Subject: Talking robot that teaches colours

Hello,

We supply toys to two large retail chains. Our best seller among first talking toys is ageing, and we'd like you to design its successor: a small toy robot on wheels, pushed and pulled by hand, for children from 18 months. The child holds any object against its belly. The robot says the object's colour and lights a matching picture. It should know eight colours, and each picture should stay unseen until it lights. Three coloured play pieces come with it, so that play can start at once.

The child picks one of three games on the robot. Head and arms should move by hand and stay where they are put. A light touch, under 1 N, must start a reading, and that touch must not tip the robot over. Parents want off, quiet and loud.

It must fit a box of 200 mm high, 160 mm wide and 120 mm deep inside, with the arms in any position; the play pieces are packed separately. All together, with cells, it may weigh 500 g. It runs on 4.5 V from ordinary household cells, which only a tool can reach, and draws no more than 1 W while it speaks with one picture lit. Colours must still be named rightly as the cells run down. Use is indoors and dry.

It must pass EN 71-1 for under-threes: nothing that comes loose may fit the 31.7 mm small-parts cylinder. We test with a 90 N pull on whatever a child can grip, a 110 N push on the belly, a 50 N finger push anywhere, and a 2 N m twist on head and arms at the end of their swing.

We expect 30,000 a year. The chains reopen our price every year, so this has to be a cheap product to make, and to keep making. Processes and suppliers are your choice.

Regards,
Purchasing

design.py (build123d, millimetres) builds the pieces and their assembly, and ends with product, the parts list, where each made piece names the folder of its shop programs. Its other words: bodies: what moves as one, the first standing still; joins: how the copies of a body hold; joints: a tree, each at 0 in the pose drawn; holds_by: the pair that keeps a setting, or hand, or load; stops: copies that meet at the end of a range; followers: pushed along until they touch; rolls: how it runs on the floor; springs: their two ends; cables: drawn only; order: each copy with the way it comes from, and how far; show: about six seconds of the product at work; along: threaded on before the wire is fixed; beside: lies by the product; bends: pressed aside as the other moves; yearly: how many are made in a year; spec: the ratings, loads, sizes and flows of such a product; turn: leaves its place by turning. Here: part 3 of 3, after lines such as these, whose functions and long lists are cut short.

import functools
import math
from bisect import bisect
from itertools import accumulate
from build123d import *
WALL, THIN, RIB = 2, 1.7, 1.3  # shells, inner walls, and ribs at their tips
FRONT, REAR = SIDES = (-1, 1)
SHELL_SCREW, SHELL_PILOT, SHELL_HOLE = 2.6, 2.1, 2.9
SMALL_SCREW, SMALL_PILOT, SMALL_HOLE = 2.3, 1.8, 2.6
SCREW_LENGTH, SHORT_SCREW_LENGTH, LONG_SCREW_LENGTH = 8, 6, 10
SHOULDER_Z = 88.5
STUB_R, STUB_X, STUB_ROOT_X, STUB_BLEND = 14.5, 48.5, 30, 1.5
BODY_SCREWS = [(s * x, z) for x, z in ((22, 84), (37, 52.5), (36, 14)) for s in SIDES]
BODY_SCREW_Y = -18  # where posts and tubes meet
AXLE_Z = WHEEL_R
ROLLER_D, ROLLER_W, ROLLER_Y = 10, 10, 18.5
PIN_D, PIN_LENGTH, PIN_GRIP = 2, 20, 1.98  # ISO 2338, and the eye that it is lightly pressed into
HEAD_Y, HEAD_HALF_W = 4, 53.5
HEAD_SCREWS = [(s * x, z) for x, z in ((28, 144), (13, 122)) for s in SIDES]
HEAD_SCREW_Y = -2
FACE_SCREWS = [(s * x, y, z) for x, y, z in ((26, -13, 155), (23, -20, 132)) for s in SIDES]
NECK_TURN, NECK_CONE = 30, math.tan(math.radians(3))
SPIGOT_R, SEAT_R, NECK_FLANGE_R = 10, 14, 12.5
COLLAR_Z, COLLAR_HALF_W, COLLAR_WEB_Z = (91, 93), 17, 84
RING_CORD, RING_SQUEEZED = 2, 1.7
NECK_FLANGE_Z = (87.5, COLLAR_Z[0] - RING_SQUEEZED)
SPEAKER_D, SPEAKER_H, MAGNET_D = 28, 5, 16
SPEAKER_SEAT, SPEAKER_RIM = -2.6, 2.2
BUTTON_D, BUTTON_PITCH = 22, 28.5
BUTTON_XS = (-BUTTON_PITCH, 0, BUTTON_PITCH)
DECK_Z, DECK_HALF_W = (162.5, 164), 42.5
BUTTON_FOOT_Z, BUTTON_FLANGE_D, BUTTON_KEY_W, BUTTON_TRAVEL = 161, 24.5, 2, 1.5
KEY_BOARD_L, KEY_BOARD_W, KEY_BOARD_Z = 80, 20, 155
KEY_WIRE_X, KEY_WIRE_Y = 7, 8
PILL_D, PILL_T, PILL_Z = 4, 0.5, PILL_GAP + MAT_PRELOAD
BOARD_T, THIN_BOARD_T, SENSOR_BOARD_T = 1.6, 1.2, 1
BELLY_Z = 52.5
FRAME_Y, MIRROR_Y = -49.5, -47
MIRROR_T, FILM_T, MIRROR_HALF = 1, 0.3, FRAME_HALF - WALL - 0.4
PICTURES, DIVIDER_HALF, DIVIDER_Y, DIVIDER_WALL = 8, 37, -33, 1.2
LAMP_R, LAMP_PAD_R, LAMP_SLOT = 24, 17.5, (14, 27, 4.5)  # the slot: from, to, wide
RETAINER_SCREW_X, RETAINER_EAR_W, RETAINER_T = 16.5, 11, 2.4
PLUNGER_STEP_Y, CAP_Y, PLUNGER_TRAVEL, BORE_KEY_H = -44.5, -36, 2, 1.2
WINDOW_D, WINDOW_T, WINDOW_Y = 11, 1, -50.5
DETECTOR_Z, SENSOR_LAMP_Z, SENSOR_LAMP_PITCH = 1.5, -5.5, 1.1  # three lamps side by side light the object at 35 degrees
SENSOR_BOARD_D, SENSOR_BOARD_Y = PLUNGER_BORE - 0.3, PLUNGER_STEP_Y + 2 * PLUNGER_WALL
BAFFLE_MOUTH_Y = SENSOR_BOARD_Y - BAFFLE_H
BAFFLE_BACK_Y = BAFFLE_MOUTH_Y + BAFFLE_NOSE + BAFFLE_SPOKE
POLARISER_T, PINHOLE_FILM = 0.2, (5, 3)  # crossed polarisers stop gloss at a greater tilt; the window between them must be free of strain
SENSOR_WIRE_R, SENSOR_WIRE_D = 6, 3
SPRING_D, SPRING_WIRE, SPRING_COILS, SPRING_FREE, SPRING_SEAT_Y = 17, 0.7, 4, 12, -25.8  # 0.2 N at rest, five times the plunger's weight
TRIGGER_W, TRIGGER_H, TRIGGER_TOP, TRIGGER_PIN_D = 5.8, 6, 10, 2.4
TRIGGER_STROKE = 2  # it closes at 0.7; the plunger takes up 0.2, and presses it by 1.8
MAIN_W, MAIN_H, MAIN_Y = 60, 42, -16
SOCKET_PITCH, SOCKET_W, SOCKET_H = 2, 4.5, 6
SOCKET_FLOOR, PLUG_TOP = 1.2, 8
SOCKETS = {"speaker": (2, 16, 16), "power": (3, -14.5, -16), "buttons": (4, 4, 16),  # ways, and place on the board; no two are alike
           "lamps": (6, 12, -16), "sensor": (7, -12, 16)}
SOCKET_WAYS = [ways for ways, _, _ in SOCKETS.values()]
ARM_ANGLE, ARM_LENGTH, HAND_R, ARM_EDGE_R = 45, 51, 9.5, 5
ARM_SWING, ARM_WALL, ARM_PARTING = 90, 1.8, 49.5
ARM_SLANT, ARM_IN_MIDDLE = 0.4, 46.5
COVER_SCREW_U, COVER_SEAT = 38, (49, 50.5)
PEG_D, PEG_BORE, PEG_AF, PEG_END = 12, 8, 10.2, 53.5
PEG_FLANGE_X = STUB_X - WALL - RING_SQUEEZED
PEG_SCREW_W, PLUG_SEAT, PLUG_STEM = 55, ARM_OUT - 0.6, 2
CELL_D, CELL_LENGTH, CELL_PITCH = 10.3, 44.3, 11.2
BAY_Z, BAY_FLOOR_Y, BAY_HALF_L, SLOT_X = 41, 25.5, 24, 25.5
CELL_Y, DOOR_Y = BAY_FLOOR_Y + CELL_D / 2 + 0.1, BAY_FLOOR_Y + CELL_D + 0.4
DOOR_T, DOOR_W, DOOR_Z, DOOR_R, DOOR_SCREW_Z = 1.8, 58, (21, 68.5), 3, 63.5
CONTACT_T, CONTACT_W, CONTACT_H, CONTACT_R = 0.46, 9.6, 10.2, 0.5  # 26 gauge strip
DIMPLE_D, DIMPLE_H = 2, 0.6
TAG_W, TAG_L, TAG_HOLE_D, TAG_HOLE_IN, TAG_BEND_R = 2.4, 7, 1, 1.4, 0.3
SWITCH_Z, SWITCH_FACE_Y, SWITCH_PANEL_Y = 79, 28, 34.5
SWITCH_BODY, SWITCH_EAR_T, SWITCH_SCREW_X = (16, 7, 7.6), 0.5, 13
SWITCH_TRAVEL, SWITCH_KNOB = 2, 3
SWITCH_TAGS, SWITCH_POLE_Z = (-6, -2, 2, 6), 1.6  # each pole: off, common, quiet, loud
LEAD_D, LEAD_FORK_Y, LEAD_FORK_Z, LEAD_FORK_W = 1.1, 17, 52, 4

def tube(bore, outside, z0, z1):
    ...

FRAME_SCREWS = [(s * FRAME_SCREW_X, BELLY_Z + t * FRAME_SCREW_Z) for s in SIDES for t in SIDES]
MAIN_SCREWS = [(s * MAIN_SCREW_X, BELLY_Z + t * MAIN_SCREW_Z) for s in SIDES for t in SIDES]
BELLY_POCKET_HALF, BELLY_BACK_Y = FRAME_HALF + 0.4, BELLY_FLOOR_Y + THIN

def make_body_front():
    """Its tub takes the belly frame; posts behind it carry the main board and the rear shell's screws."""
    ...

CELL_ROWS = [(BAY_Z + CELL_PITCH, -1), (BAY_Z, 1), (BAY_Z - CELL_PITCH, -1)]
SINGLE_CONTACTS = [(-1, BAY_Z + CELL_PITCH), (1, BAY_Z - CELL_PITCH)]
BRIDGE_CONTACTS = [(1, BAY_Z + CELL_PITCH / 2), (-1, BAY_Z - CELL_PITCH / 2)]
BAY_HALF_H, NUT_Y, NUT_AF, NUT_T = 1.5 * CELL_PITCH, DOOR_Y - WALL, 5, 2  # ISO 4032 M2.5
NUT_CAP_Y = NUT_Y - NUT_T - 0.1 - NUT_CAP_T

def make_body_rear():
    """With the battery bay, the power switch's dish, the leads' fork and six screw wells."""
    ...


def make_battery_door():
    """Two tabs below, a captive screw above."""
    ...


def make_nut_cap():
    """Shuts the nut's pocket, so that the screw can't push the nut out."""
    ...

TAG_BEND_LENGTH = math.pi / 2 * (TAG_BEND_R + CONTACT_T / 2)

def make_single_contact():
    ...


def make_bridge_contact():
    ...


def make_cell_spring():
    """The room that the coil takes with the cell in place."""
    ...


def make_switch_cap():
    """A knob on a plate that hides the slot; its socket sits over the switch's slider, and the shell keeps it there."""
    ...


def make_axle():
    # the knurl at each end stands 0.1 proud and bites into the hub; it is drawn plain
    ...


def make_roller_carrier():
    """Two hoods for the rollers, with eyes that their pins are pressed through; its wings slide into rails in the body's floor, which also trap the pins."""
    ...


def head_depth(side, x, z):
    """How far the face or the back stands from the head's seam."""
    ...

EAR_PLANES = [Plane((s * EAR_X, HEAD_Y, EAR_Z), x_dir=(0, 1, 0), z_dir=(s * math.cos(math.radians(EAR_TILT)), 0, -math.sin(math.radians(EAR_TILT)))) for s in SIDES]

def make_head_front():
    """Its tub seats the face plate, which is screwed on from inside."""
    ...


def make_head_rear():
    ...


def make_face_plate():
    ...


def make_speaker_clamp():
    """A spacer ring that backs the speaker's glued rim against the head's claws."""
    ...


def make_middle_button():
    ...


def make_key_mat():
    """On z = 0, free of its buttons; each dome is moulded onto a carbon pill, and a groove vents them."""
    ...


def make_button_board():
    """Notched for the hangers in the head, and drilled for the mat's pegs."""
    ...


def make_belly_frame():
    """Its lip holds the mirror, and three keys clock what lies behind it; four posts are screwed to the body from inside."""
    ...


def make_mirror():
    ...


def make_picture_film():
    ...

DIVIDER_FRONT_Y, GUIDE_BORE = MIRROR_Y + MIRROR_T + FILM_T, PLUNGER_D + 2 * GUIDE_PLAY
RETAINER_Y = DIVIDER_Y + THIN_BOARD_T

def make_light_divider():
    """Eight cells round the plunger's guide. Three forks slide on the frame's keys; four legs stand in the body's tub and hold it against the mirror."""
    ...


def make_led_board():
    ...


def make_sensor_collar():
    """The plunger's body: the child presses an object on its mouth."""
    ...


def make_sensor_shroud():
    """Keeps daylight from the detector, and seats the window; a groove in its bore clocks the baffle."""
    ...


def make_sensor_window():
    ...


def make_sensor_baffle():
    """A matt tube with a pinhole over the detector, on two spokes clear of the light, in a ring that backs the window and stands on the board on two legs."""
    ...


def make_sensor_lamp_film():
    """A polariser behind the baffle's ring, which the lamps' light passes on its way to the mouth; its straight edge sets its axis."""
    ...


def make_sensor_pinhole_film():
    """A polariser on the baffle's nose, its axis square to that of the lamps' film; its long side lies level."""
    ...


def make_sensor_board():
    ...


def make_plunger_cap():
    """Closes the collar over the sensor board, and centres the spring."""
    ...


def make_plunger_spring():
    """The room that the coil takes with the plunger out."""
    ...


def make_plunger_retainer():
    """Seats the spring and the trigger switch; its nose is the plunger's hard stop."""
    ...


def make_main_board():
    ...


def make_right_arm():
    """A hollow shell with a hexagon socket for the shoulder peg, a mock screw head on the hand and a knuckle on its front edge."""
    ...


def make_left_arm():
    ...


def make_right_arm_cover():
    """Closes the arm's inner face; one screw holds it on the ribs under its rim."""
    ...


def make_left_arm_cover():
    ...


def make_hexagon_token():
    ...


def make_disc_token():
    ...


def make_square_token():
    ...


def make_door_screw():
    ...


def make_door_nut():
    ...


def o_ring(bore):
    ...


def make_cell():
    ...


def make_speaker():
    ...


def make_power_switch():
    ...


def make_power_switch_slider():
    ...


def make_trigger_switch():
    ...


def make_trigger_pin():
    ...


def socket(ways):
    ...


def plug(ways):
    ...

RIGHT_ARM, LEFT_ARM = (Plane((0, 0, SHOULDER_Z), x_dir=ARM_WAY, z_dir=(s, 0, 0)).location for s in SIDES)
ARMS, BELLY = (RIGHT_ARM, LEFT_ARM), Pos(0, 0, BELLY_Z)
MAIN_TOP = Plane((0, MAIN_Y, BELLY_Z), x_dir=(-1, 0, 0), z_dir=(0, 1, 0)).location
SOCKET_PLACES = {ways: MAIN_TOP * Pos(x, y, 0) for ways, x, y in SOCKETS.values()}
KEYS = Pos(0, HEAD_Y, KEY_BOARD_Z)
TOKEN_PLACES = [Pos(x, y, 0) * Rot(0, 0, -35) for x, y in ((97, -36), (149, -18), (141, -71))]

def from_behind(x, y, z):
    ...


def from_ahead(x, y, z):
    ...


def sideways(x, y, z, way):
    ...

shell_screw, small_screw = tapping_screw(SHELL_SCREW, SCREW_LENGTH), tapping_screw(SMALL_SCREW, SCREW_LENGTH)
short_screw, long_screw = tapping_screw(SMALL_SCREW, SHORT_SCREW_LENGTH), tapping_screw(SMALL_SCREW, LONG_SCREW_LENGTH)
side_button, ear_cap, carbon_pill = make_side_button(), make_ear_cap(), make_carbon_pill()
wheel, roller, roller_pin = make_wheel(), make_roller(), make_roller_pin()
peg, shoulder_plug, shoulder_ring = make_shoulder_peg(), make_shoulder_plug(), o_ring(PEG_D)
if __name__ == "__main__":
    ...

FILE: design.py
    single_contact, bridge_contact, cell_spring, cell = make_single_contact(), make_bridge_contact(), make_cell_spring(), make_cell()
    plus_x = SLOT_X - CONTACT_T - DIMPLE_H
    assembly = Compound(children=[
        Pos() * make_body_front(),  # Body front-1
        Pos() * make_body_rear(),  # Body rear-1
        Pos() * make_head_front(),  # Head front-1
        Pos() * make_head_rear(),  # Head rear-1
        Pos() * make_face_plate(),  # Face plate-1
        *[p.location * ear_cap for p in EAR_PLANES],  # Ear cap
        EAR_PLANES[0].location * make_speaker(),  # Speaker-1
        EAR_PLANES[0].location * make_speaker_clamp(),  # Speaker clamp-1
        Pos(-BUTTON_PITCH, HEAD_Y, 0) * Rot(0, 0, 180) * side_button,  # Red button-1
        Pos(0, HEAD_Y, 0) * make_middle_button(),  # Green button-1
        Pos(BUTTON_PITCH, HEAD_Y, 0) * side_button,  # Yellow button-1
        KEYS * make_button_board(),  # Button board-1
        KEYS * Pos(0, 0, BOARD_T) * make_key_mat(),  # Key mat-1
        *[KEYS * Pos(x, 0, BOARD_T + PILL_Z) * carbon_pill for x in BUTTON_XS],  # Carbon pill
        Pos(0, HEAD_Y, NECK_FLANGE_Z[1] + RING_SQUEEZED / 2) * o_ring(2 * SPIGOT_R),  # Neck ring-1
        RIGHT_ARM * make_right_arm(),  # Right arm-1
        LEFT_ARM * make_left_arm(),  # Left arm-1
        RIGHT_ARM * make_right_arm_cover(),  # Right arm cover-1
        LEFT_ARM * make_left_arm_cover(),  # Left arm cover-1
        *[arm * peg for arm in ARMS],  # Shoulder peg
        *[arm * shoulder_plug for arm in ARMS],  # Shoulder plug
        *[arm * Pos(0, 0, PEG_FLANGE_X + RING_SQUEEZED / 2) * shoulder_ring for arm in ARMS],  # Shoulder ring
        Pos() * make_belly_frame(),  # Belly frame-1
        from_ahead(0, MIRROR_Y + MIRROR_T, BELLY_Z) * make_mirror(),  # Mirror-1
        from_ahead(0, DIVIDER_FRONT_Y, BELLY_Z) * make_picture_film(),  # Picture film-1
        Pos() * make_light_divider(),  # Light divider-1
        from_ahead(0, RETAINER_Y, BELLY_Z) * make_led_board(),  # LED board-1
        BELLY * make_sensor_collar(),  # Sensor collar-1
        BELLY * make_sensor_shroud(),  # Sensor shroud-1
        from_behind(0, WINDOW_Y, BELLY_Z) * make_sensor_window(),  # Sensor window-1
        BELLY * make_sensor_baffle(),  # Sensor baffle-1
        from_ahead(0, BAFFLE_BACK_Y + POLARISER_T, BELLY_Z) * make_sensor_lamp_film(),  # Sensor lamp film-1
        from_ahead(0, BAFFLE_MOUTH_Y, BELLY_Z + DETECTOR_Z) * make_sensor_pinhole_film(),  # Sensor pinhole film-1
        from_ahead(0, SENSOR_BOARD_Y + SENSOR_BOARD_T, BELLY_Z) * make_sensor_board(),  # Sensor board-1
        BELLY * make_plunger_cap(),  # Plunger cap-1
        from_behind(0, CAP_Y, BELLY_Z) * make_plunger_spring(),  # Plunger spring-1
        BELLY * make_plunger_retainer(),  # Plunger retainer-1
        BELLY * make_trigger_switch(),  # Trigger switch-1
        BELLY * make_trigger_pin(),  # Trigger pin-1
        MAIN_TOP * Pos(0, 0, -BOARD_T) * make_main_board(),  # Main board-1
        SOCKET_PLACES[2] * socket(2),  # Socket 2 way-1
        SOCKET_PLACES[3] * socket(3),  # Socket 3 way-1
        SOCKET_PLACES[4] * socket(4),  # Socket 4 way-1
        SOCKET_PLACES[6] * socket(6),  # Socket 6 way-1
        SOCKET_PLACES[7] * socket(7),  # Socket 7 way-1
        SOCKET_PLACES[2] * plug(2),  # Plug 2 way-1
        SOCKET_PLACES[3] * plug(3),  # Plug 3 way-1
        SOCKET_PLACES[4] * plug(4),  # Plug 4 way-1
        SOCKET_PLACES[6] * plug(6),  # Plug 6 way-1
        SOCKET_PLACES[7] * plug(7),  # Plug 7 way-1
        sideways(0, 0, AXLE_Z, 1) * make_axle(),  # Axle-1
        *[sideways(0, 0, AXLE_Z, s) * wheel for s in SIDES],  # Wheel
        Pos() * make_roller_carrier(),  # Roller carrier-1
        *[sideways(0, s * ROLLER_Y, ROLLER_D / 2, 1) * roller for s in SIDES],  # Roller
        *[sideways(-PIN_LENGTH / 2, s * ROLLER_Y, ROLLER_D / 2, 1) * roller_pin for s in SIDES],  # Roller pin
        *[sideways(s * SLOT_X, BAY_FLOOR_Y + CONTACT_H / 2, z, -s) * single_contact for s, z in SINGLE_CONTACTS],  # Single contact
        *[sideways(s * SLOT_X, BAY_FLOOR_Y + CONTACT_H / 2, z, -s) * bridge_contact for s, z in BRIDGE_CONTACTS],  # Bridge contact
        *[sideways(-way * (SLOT_X - CONTACT_T), BAY_FLOOR_Y + CONTACT_H / 2, z, way) * cell_spring for z, way in CELL_ROWS],  # Cell spring
        *[sideways(way * (plus_x - CELL_LENGTH), CELL_Y, z, way) * cell for z, way in CELL_ROWS],  # Cell
        Pos() * make_battery_door(),  # Battery door-1
        from_behind(0, DOOR_Y + DOOR_T, DOOR_SCREW_Z) * make_door_screw(),  # Door screw-1
        from_behind(0, DOOR_Y - 0.6, DOOR_SCREW_Z) * tube(2.5, 5.2, 0, 0.4),  # Door screw keeper-1
        from_ahead(0, NUT_Y, DOOR_SCREW_Z) * make_door_nut(),  # Door nut-1
        from_behind(0, NUT_CAP_Y, DOOR_SCREW_Z) * make_nut_cap(),  # Nut cap-1
        Pos(0, 0, SWITCH_Z) * make_power_switch(),  # Power switch-1
        Pos(0, 0, SWITCH_Z) * make_power_switch_slider(),  # Power switch slider-1
        Pos(0, 0, SWITCH_Z) * make_switch_cap(),  # Switch cap-1
        *[from_behind(x, BODY_SCREW_Y + WALL, z) * shell_screw for x, z in BODY_SCREWS],  # Body screw
        *[from_behind(x, HEAD_SCREW_Y + WALL, z) * shell_screw for x, z in HEAD_SCREWS],  # Head screw
        *[arm * Pos(0, 0, PEG_SCREW_W) * shell_screw for arm in ARMS],  # Peg screw
        *[arm * Pos(COVER_SCREW_U, 0, COVER_SEAT[0]) * Rot(180, 0, 0) * small_screw for arm in ARMS],  # Cover screw
        *[from_behind(x, y + THIN, z) * small_screw for x, y, z in FACE_SCREWS],  # Face screw
        *[from_behind(x, BELLY_BACK_Y, z) * small_screw for x, z in FRAME_SCREWS],  # Frame screw
        *[from_behind(s * RETAINER_SCREW_X, RETAINER_Y + RETAINER_T, BELLY_Z) * long_screw for s in SIDES],  # Retainer screw
        *[from_behind(x, MAIN_Y, z) * small_screw for x, z in MAIN_SCREWS],  # Board screw
        *[from_ahead(s * SWITCH_SCREW_X, SWITCH_FACE_Y - SWITCH_EAR_T, SWITCH_Z) * short_screw for s in SIDES],  # Switch screw
        TOKEN_PLACES[0] * make_hexagon_token(),  # Hexagon token-1
        TOKEN_PLACES[1] * make_disc_token(),  # Disc token-1
        TOKEN_PLACES[2] * make_square_token(),  # Square token-1
    ])


# ---------------------------------------------------------------- product

WHITE, BLUE, GREEN, YELLOW, RED, BLACK = "#f2f2f2 plastic", "#1c3288 plastic", "#86c21c plastic", "#f0cb14 plastic", "#d81e2e plastic", "#1a1a1a plastic"
BEHIND, AHEAD, ABOVE, BELOW = [0, 1, 0], [0, -1, 0], [0, 0, 1], [0, 0, -1]


def made(name, finish, material="ABS", **more):
    return {name: {"folder": name.lower().replace(" ", "_"), "material": material, "finish": finish, **more}}


def copies(name, count):
    return [f"{name}-{k + 1}" for k in range(count)]


def put(names, way=None, travel=30):
    return {"put": [names] if isinstance(names, str) else names, **({"from": way, "travel": travel} if way else {})}


def arm_steps(hand, k, inboard):
    way = [inboard, 0, 0]
    return [{"group": f"{hand} peg", "steps": [put(f"Shoulder peg-{k}"), put(f"Shoulder ring-{k}", [-inboard, 0, 0])]},
            {"group": f"{hand} arm", "steps": [put(f"{hand} arm-1"), put(f"{hand} arm cover-1", way), put(f"Cover screw-{k}", way)]}]


def arm_body(hand, k):
    return [f"{hand} arm-1", f"{hand} arm cover-1", *(f"{name}-{k}" for name in ("Shoulder peg", "Shoulder ring", "Shoulder plug", "Peg screw", "Cover screw"))]


def pin_at(name, k=None):
    """The mouth of a plug on the main board, at its way k or its middle."""
    ways, x, y = SOCKETS[name]
    return list((MAIN_TOP * Pos(x + (0 if k is None else (k - (ways - 1) / 2) * SOCKET_PITCH), y, PLUG_TOP)).position)


def lead(d, colour, *points):
    return {"d": d, "finish": f"{colour} plastic", "through": [list(p) for p in points]}


def on_switch(tag, pole, way):
    return "torso", [SWITCH_TAGS[tag], SWITCH_TAG_Y, SWITCH_Z + pole * SWITCH_POLE_Z], way


def service_loop(k):
    """Power lead k from the fork to its plug, once round the free room between the main board and the bay."""
    y = BAY_FLOOR_Y - THIN - 1.5 - k * (LEAD_D + 0.2)
    loop_points = ((0, 0, LEAD_FORK_Z, BELOW), (-12, 3, 31, [-1, 0, 0]), (-28, 6, 48, ABOVE), (-14, 10, 67, [1, 0, 0]), (14, 11, 67, [1, 0, 0]),
                   (28, 13, 50, BELOW), (21, 16, 37, [-1, -0.6, -0.2]))
    return [*(("torso", [x, y - ahead, z], way) for x, ahead, z, way in loop_points), ("torso", pin_at("power", k), AHEAD)]


def on_speaker(x, w):
    return list(EAR_PLANES[0].from_local_coords((x, MAGNET_D / 2 + 2.2, w)))


BUTTONS, HANDS = ("Red", "Green", "Yellow"), (("Right", -1, 1), ("Left", 1, 2))

CONNECTORS = [f"{ways} way-1" for ways in SOCKET_WAYS]
SLIDE_SWITCH = "slide switch 2P3T with detents, 0.5 A"
PUSH_SWITCH = "detector switch SPST 5.8 x 5.8 x 10, spring return, 0.3 N, closes at 0.7 of its 2 mm stroke, 10 mA"
RING_GRADE = "NBR 50 Shore A, silicone greased"
SPRING_SEATS = ("Bridge contact-1", "Bridge contact-2", "Single contact-2")
TAG_Y, SWITCH_TAG_Y, TRIGGER_TAG_Y = BAY_FLOOR_Y - THIN - TAG_BEND_R - CONTACT_T, SWITCH_FACE_Y - SWITCH_BODY[1] - 3, SPRING_SEAT_Y + 3
TAG_X, EAR_IN = SLOT_X + TAG_BEND_R + TAG_L - THIN - TAG_BEND_LENGTH - TAG_HOLE_IN, list(EAR_PLANES[0].z_dir * -1)
LAMP_PAD_X, LAMP_PAD_Z = LAMP_PAD_R * math.sin(math.pi / PICTURES), BELLY_Z - LAMP_PAD_R * math.cos(math.pi / PICTURES)

product = {
    "name": "Colour-teaching toy robot",
    "yearly": 30000,
    "pieces": {
        **made("Body front", WHITE), **made("Body rear", WHITE), **made("Head front", WHITE), **made("Head rear", WHITE), **made("Battery door", WHITE),
        **made("Face plate", BLUE), **made("Ear cap", BLUE), **made("Speaker clamp", WHITE),
        **made("Red button", RED, folder="side_button"), **made("Green button", GREEN, folder="middle_button"),
        **made("Yellow button", YELLOW, folder="side_button"),
        **made("Key mat", "#d8d8d8 plastic", "silicone"),
        **made("Right arm", GREEN), **made("Left arm", GREEN), **made("Right arm cover", GREEN), **made("Left arm cover", GREEN),
        **made("Shoulder peg", WHITE, "acetal (POM)"), **made("Shoulder plug", GREEN),
        **made("Belly frame", YELLOW), **made("Light divider", WHITE),
        **made("Mirror", "#8e8e8e plastic", "PC"),
        **made("Picture film", "#e8e8e8 plastic", "PET"),
        **made("Sensor collar", WHITE), **made("Sensor shroud", BLACK), **made("Sensor window", "clear", "cellulose acetate"), **made("Sensor baffle", BLACK),
        **made("Sensor lamp film", "#6e6e6e plastic", "cellulose acetate"), **made("Sensor pinhole film", "#6e6e6e plastic", "cellulose acetate"),
        **made("Plunger cap", BLACK), **made("Plunger retainer", BLACK),
        **made("Plunger spring", "stainless steel", "stainless steel 304"), **made("Cell spring", "nickel", "stainless steel 304"),
        **made("Main board", "green plastic", "FR4"), **made("LED board", "green plastic", "FR4"), **made("Sensor board", "green plastic", "FR4"),
        **made("Button board", "green plastic", "FR4"),
        **made("Wheel", RED), **made("Axle", "zinc steel", "cold-heading steel C10C"), **made("Roller", WHITE, "acetal (POM)"), **made("Roller carrier", WHITE),
        **made("Single contact", "nickel", "steel DC01", set=True), **made("Bridge contact", "nickel", "steel DC01", set=True),
        **made("Nut cap", WHITE), **made("Switch cap", RED),
        **made("Hexagon token", GREEN), **made("Disc token", RED), **made("Square token", YELLOW),
        "Speaker": {"bought": "speaker 28 mm 8 ohm 0.5 W", "finish": "dark grey paint", "material": "steel", "grams": 6},
        "Power switch": {"bought": SLIDE_SWITCH, "finish": "steel", "material": "steel", "grams": 1.6},
        "Power switch slider": {"bought": SLIDE_SWITCH, "finish": BLACK, "material": "acetal", "grams": 0.2},
        "Trigger switch": {"bought": PUSH_SWITCH, "finish": BLACK, "material": "PA6", "grams": 0.3},
        "Trigger pin": {"bought": PUSH_SWITCH, "finish": WHITE, "material": "acetal", "grams": 0.05},
        **{f"Socket {ways} way": {"bought": f"JST PH header socket B{ways}B-PH-K", "finish": "#e9e2cc plastic", "material": "PA6", "grams": 0.07 * ways}
           for ways in SOCKET_WAYS},
        **{f"Plug {ways} way": {"bought": f"JST PH plug PHR-{ways}", "finish": WHITE, "material": "PA6", "grams": 0.06 * ways} for ways in SOCKET_WAYS},
        "Cell": {"bought": "CELL AAA", "grams": 11.5}, "Roller pin": {"bought": f"ISO2338 {PIN_D}x{PIN_LENGTH}"},
        **{name: {"bought": f"O-ring {bore}x{RING_CORD}, {RING_GRADE}", "finish": "black rubber", "material": "rubber NBR"}
           for name, bore in (("Neck ring", 2 * SPIGOT_R), ("Shoulder ring", PEG_D))},
        "Carbon pill": {"bought": f"conductive carbon pill {PILL_D} x {PILL_T} for keypads, under 100 ohm", "finish": "black rubber", "material": "silicone", "grams": 0.01},
        "Door screw": {"bought": f"ISO7045 M2.5x{SCREW_LENGTH}"}, "Door nut": {"bought": "ISO4032 M2.5"},
        "Door screw keeper": {"bought": "nylon retaining washer for M2.5", "finish": WHITE, "material": "PA6", "grams": 0.01},
        **{f"{name} screw": {"bought": f"TAPPING {SHELL_SCREW}x{SCREW_LENGTH}"} for name in ("Body", "Head", "Peg")},
        **{f"{name} screw": {"bought": f"TAPPING {SMALL_SCREW}x{SCREW_LENGTH}"} for name in ("Cover", "Face", "Frame", "Board")},
        "Retainer screw": {"bought": f"TAPPING {SMALL_SCREW}x{LONG_SCREW_LENGTH}"},
        "Switch screw": {"bought": f"TAPPING {SMALL_SCREW}x{SHORT_SCREW_LENGTH}"},
    },
    "bodies": {
        "torso": ["Body front-1", "Body rear-1"],
        "head": ["Head front-1", "Head rear-1", "Face plate-1", *copies("Ear cap", 2), "Speaker-1", "Speaker clamp-1", "Button board-1", "Key mat-1",
                 *copies("Carbon pill", 3), "Neck ring-1", *copies("Head screw", 4), *copies("Face screw", 4)],
        "right arm": arm_body("Right", 1), "left arm": arm_body("Left", 2),
        "wheels": ["Axle-1", *copies("Wheel", 2)], "front roller": ["Roller-1"], "rear roller": ["Roller-2"],
        "plunger": [f"Sensor {name}-1" for name in ("collar", "shroud", "window", "baffle", "lamp film", "pinhole film", "board")] + ["Plunger cap-1"],
        "trigger": ["Trigger pin-1"], "slider": ["Power switch slider-1", "Switch cap-1"],
        **{f"{colour.lower()} button": [f"{colour} button-1"] for colour in BUTTONS},
    },
    "joins": [
        *([wheel, "Axle-1", "press"] for wheel in copies("Wheel", 2)), *([f"Shoulder plug-{k}", f"{hand} arm-1", "glue"] for hand, _, k in HANDS),
        ["Plunger cap-1", "Sensor collar-1", "glue"], ["Trigger switch-1", "Plunger retainer-1", "glue"],
        ["Sensor lamp film-1", "Sensor baffle-1", "glue"], ["Sensor pinhole film-1", "Sensor baffle-1", "glue"],
        ["Nut cap-1", "Body rear-1", "glue"], ["Speaker-1", "Ear cap-1", "glue"],
        *(["Key mat-1", pill, "overmould"] for pill in copies("Carbon pill", 3)), *([pin, "Roller carrier-1", "press"] for pin in copies("Roller pin", 2)),
        *([spring, seat, "weld"] for spring, seat in zip(copies("Cell spring", 3), SPRING_SEATS)),  # the plates are rigid; these coils press the cells
        *([f"Socket {name}", "Main board-1", "solder"] for name in CONNECTORS),
        *([f"Plug {name}", f"Socket {name}", "press"] for name in CONNECTORS),  # a plug holds by its contacts and a friction latch
    ],
    # No axis is powered: the child moves each one by hand. The trigger closes at 0.6 N, half of what tips the robot, so a tap at 0.05 m/s trips it before the
    # robot rolls away. While it is awake, the controller also blinks a lamp, and reads whatever sends the light back, without any push.
    "joints": [
        {"name": "wheels", "type": "hinge", "on": "torso", "moves": "wheels", "at": [0, 0, AXLE_Z], "axis": [1, 0, 0]},
        *({"name": name, "type": "hinge", "on": "torso", "moves": name, "at": [0, s * ROLLER_Y, ROLLER_D / 2], "axis": [1, 0, 0]}
          for name, s in (("front roller", FRONT), ("rear roller", REAR))),
        {"name": "neck", "type": "hinge", "on": "torso", "moves": "head", "at": [0, HEAD_Y, COLLAR_Z[1]], "axis": ABOVE, "range": [-NECK_TURN, NECK_TURN],
         "holds_by": ["Neck ring-1", "Body front-1"]},
        *({"name": f"{hand} shoulder", "type": "hinge", "on": "torso", "moves": f"{hand} arm", "at": [s * STUB_X, 0, SHOULDER_Z], "axis": [-1, 0, 0],
           "range": [0, ARM_SWING], "holds_by": [f"Shoulder ring-{k}", "Body front-1"]}
          for hand, s, k in (("right", -1, 1), ("left", 1, 2))),
        {"name": "sensor", "type": "slide", "on": "torso", "moves": "plunger", "at": [0, PLUNGER_STEP_Y, BELLY_Z], "axis": BEHIND, "range": [0, PLUNGER_TRAVEL]},
        {"name": "trigger", "type": "slide", "on": "torso", "moves": "trigger", "at": [0, SPRING_SEAT_Y - TRIGGER_H, BELLY_Z], "axis": BEHIND,
         "range": [0, TRIGGER_STROKE]},
        *({"name": f"{colour.lower()} button", "type": "slide", "on": "head", "moves": f"{colour.lower()} button", "at": [x, HEAD_Y, DECK_Z[1]], "axis": BELOW,
           "range": [0, BUTTON_TRAVEL]} for colour, x in zip(BUTTONS, BUTTON_XS)),
        {"name": "power", "type": "slide", "on": "torso", "moves": "slider", "at": [0, SWITCH_FACE_Y, SWITCH_Z], "axis": [1, 0, 0],
         "range": [-SWITCH_TRAVEL, SWITCH_TRAVEL], "holds_by": ["Power switch slider-1", "Power switch-1"]},
    ],
    "stops": [
        *({"joint": "neck", "at": s * NECK_TURN, "between": ["Head rear-1", "Body rear-1"]} for s in SIDES),
        *({"joint": f"{hand} shoulder", "at": at, "between": [f"Shoulder peg-{k}", "Body front-1"]} for hand, k in (("right", 1), ("left", 2))
          for at in (0, ARM_SWING)),
        {"joint": "sensor", "at": 0, "between": ["Sensor collar-1", "Light divider-1"]},
        {"joint": "sensor", "at": PLUNGER_TRAVEL, "between": ["Plunger cap-1", "Plunger retainer-1"]},
        *({"joint": f"{colour.lower()} button", "at": at, "between": [f"{colour} button-1", other]} for colour in BUTTONS
          for at, other in ((0, "Head front-1"), (BUTTON_TRAVEL, "Button board-1"))),
        *({"joint": "power", "at": s * SWITCH_TRAVEL, "between": ["Power switch slider-1", "Power switch-1"]} for s in SIDES),
    ],
    "followers": [{"joint": "trigger", "between": ["Trigger pin-1", "Plunger cap-1"], "toward": -1}],
    "springs": [{"copy": "Plunger spring-1", "from": ["plunger", [0, CAP_Y, BELLY_Z]], "to": ["torso", [0, SPRING_SEAT_Y, BELLY_Z]]}],
    "bends": [["Key mat-1", f"{colour} button-1"] for colour in BUTTONS],
    "rolls": {"along": AHEAD, "wheels": [["wheels", "Wheel-1"], ["front roller", "Roller-1"], ["rear roller", "Roller-2"]]},
    "beside": ["Hexagon token-1", "Disc token-1", "Square token-1"],
    # Rails: VBAT, 4.5 V from three AAA cells, 0.4 A peak, through the slide switch (the only stop), a 0.5 A resettable fuse and a polarity guard,
    # feeds the speaker's amplifier; +3V3, 20 mA, from a regulator, feeds controller and speech memory; +5V, 70 mA at most, from a charge pump that
    # holds it down to 1 V a cell, feeds all lamps and the detector.
    # Cells and switch: plus goes to both commons; one pole has quiet and loud linked. Three leads to the power plug (plus, loud, minus);
    # from their fork to the plug they are 160 long, so that the rear shell lies beside the front one while they are plugged in.
    # Speaker: bridge amplifier, limited by the controller to 0.2 A peak, two leads through the neck.
    # Buttons: three inputs and ground, four cores through the neck.
    # 2 x 4 matrix between two row transistors and the lamp driver, 17 mA a lamp, twice three cores.
    # Sensor: supply, three lamps on the lamp driver, and the detector, five fine cores with a slack loop.
    # Trigger switch: an input, two leads in the sensor's plug.
    # Each harness is bought with its plug on; its tinned ends pass the holes and are soldered. A dab of hot glue relieves each, and isn't drawn
    "cables": [
        lead(LEAD_D, "red", ("torso", [-TAG_X, TAG_Y, BAY_Z + CELL_PITCH], AHEAD), ("torso", [-21, 17, 68], [0.5, 0, 1]), on_switch(1, -1, BEHIND)),
        lead(0.4, "grey", on_switch(1, -1, AHEAD), on_switch(1, 1, BEHIND)), lead(0.4, "grey", on_switch(2, -1, AHEAD), on_switch(3, -1, BEHIND)),
        lead(LEAD_D, "red", on_switch(2, -1, AHEAD), ("torso", [1, 13.5, 72], BELOW), *service_loop(2)),
        lead(LEAD_D, "orange", on_switch(3, 1, AHEAD), ("torso", [5, 13, 74], BELOW), *service_loop(1)),
        lead(LEAD_D, "black", ("torso", [TAG_X, TAG_Y, BAY_Z - CELL_PITCH], AHEAD), ("torso", [22, 19, 44], [-0.5, 0, 1]), ("torso", [8, 21.5, 63], [-1, 0, 0]),
             *service_loop(0)),
        *(lead(1, colour, ("head", on_speaker(2 * s, SPEAKER_SEAT - SPEAKER_RIM - 0.6), EAR_IN), ("head", [-22, HEAD_Y + s, 133.5], [1, 0, -0.3]),
               ("head", [-4, HEAD_Y + s, 116], BELOW), ("head", [-3, HEAD_Y + s, 98], BELOW),
               ("torso", [-3.5, HEAD_Y + 2 + s, 82], BELOW), ("torso", [pin_at("speaker", k)[0] + 2, 2, 70.5], [-0.6, -0.8, -0.4]),
               ("torso", pin_at("speaker", k), AHEAD)) for colour, s, k in (("yellow", -1, 1), ("blue", 1, 0))),
        lead(2, "grey", ("head", [KEY_WIRE_X, HEAD_Y + KEY_WIRE_Y, KEY_BOARD_Z], BELOW), ("head", [2, HEAD_Y + 4, 125], BELOW),
             ("head", [2, HEAD_Y, 98], BELOW), ("torso", [1, HEAD_Y + 2, 81], BELOW), ("torso", pin_at("buttons"), AHEAD)),
        lead(1.7, "grey", ("plunger", [0, SENSOR_BOARD_Y + SENSOR_BOARD_T, BELLY_Z + SENSOR_WIRE_R - 1.3], BEHIND),
             ("torso", [0, SPRING_SEAT_Y - 1, BELLY_Z + SENSOR_WIRE_R], BEHIND), ("torso", [0, -19.6, BELLY_Z + 12.6], ABOVE),
             ("torso", [3, -19.6, BELLY_Z + 22], [0.3, 0, 1]), ("torso", [7.5, -9, 82], [0.3, 1, 0]), ("torso", [10.5, -0.5, 75], BELOW),
             ("torso", pin_at("sensor", 4), AHEAD)),
        *(lead(1.6, "grey", ("torso", [s * LAMP_PAD_X, RETAINER_Y, LAMP_PAD_Z], BEHIND), ("torso", [s * LAMP_PAD_X - 2, -21.5, 29], [-0.2, 0.6, -1]),
               ("torso", [pin_at("lamps", k)[0] + 2, -11, 24.5], [-0.3, 1, 0]),
               ("torso", [pin_at("lamps", k)[0], -2, 30.5], ABOVE), ("torso", pin_at("lamps", k), AHEAD)) for s, k in ((-1, 4), (1, 1))),
        *(lead(0.9, "white", ("torso", [s * 1.5, TRIGGER_TAG_Y, BELLY_Z], BEHIND), ("torso", [s * 1.5 + 5, -19.4, 56 - s], [1, 0, 1]),
               ("torso", [s + 13, -19.6, 72], ABOVE), ("torso", [s + 14, -11, 78], BEHIND),
               ("torso", [pin_at("sensor", k)[0], -2.5, 73], BELOW), ("torso", pin_at("sensor", k), AHEAD)) for s, k in ((-1, 1), (1, 0))),
    ],
    "order": [
        *arm_steps("Right", 1, 1), *arm_steps("Left", 2, -1),
        {"group": "baffle", "steps": [put("Sensor baffle-1"), put("Sensor lamp film-1", BEHIND), put("Sensor pinhole film-1", AHEAD)]},
        {"group": "plunger", "steps": [put("Sensor collar-1"),
                                       *(put(name, BEHIND) for name in ("Sensor shroud-1", "Sensor window-1", "@baffle", "Sensor board-1")),
                                       put("Plunger cap-1", BEHIND)]},
        {"group": "retainer", "steps": [put("Plunger retainer-1"), put(["Trigger switch-1", "Trigger pin-1"], AHEAD)]},
        {"group": "light box", "steps": [put("Light divider-1"),
                                         *(put(name, BEHIND) for name in ("@plunger", "LED board-1", "Plunger spring-1", "@retainer", copies("Retainer screw", 2)))]},
        {"group": "main board", "steps": [put("Main board-1"), put([f"Socket {name}" for name in CONNECTORS], BEHIND)]},
        {"group": "mat", "steps": [put("Key mat-1"), put(copies("Carbon pill", 3), BELOW)]},
        {"group": "keys", "steps": [put("Button board-1"), put("@mat", ABOVE), put([f"{colour} button-1" for colour in BUTTONS], ABOVE)]},
        {"group": "speaker ear", "steps": [put("Ear cap-1"), put("Speaker-1", EAR_IN), put("Speaker clamp-1", EAR_IN)]},
        {"group": "head", "steps": [put("Head front-1"), put("Face plate-1", AHEAD), put(copies("Face screw", 4), BEHIND), put("@keys", BEHIND),
                                    put("@speaker ear", BEHIND), put("Ear cap-2", BEHIND),
                                    put("Head rear-1", BEHIND, 40), put(copies("Head screw", 4), BEHIND, 50), put("Neck ring-1", BELOW)]},
        *({"group": f"contact {k + 1}", "steps": [put(seat), put(f"Cell spring-{k + 1}", [CELL_ROWS[k][1], 0, 0])]} for k, seat in enumerate(SPRING_SEATS)),
        {"group": "back", "steps": [put("Body rear-1"), put("Door nut-1", AHEAD, 60), put("Nut cap-1", AHEAD, 60), put("Single contact-1", BEHIND),
                                    *(put(f"@contact {k + 1}", BEHIND) for k in range(3)),
                                    put("Switch cap-1", AHEAD, 60), put(["Power switch-1", "Power switch slider-1"], AHEAD, 60),
                                    put(copies("Switch screw", 2), AHEAD, 60)]},
        {"group": "axle", "steps": [put("Axle-1"), put("Wheel-1", [-1, 0, 0]), put("Wheel-2", [1, 0, 0])]},
        {"group": "rollers", "steps": [put("Roller carrier-1"), put(copies("Roller", 2), BELOW), put(copies("Roller pin", 2), [1, 0, 0])]},
        # The frame lies face down, and the whole body is stacked on it from behind.
        put("Belly frame-1"), *(put(name, BEHIND) for name in ("Mirror-1", "Picture film-1", "@light box", "Body front-1")),
        put(copies("Frame screw", 4), BEHIND, 50), put("@main board", BEHIND), put(copies("Board screw", 4), BEHIND),
        put("@rollers", BEHIND, 50), put("@axle", BEHIND), put("@Right peg", BEHIND), put("@Left peg", BEHIND), put("@head", BEHIND, 60),
        put([f"Plug {name}" for name in CONNECTORS], BEHIND),
        put("@back", BEHIND, 60), put(copies("Body screw", 6), BEHIND, 70),
        *(put(name, [s, 0, 0]) for hand, s, k in HANDS for name in (f"@{hand} arm", f"Peg screw-{k}", f"Shoulder plug-{k}")),
        put(copies("Cell", 3), BEHIND), put("Door screw keeper-1", BEHIND),
        {**put("Battery door-1", [0, math.sin(math.radians(20)), math.cos(math.radians(20))], 40),
         "turn": {"at": [0, DOOR_Y + DOOR_T, DOOR_Z[0]], "axis": [1, 0, 0], "angle": -20}},
        put("Door screw-1", BEHIND), put(["Hexagon token-1", "Disc token-1", "Square token-1"], ABOVE),
    ],
    "show": [
        {"move": {"power": SWITCH_TRAVEL, "roll": 70}, "seconds": 1.1},
        {"move": {"neck": -NECK_TURN, "right shoulder": ARM_SWING, "green button": BUTTON_TRAVEL}, "seconds": 0.9},
        {"move": {"neck": NECK_TURN, "right shoulder": 20, "left shoulder": ARM_SWING, "green button": 0, "red button": BUTTON_TRAVEL}, "seconds": 1.1},
        {"move": {"neck": 0, "right shoulder": ARM_SWING, "red button": 0, "yellow button": BUTTON_TRAVEL}, "seconds": 0.7},
        {"move": {"yellow button": 0, "sensor": PLUNGER_TRAVEL}, "seconds": 0.5},
        {"light": True, "seconds": 0.7},
        {"move": {"sensor": 0, "right shoulder": 0, "left shoulder": 0, "roll": 0}, "seconds": 1.2},
    ],
    # Loads: the 90 N pull and 110 N push of EN 71-1, a firm finger on a button, the face's corner and the hand's cover, and a hand's twist against each stop.
    "spec": {"size": [None, None, 180], "grams": 370, "volts": 4.5, "watts": 1,
             "loads": [{"on": "Head rear-1", "newtons": 90, "way": ABOVE}, {"on": "Sensor collar-1", "newtons": 110, "way": BEHIND},
                       {"on": "Green button-1", "newtons": 50, "way": BELOW},
                       {"on": "Face plate-1", "newtons": 50, "way": BEHIND, "at": [39, HEAD_Y - head_depth(FRONT, 39, 161), 161]},
                       {"on": "Right arm cover-1", "newtons": 50, "way": [-1, 0, 0], "at": list((RIGHT_ARM * Pos(ARM_LENGTH, 0, ARM_IN_MIDDLE)).position)},
                       *({"joint": name, "newton_metres": 2} for name in ("neck", "right shoulder", "left shoulder"))]},
}
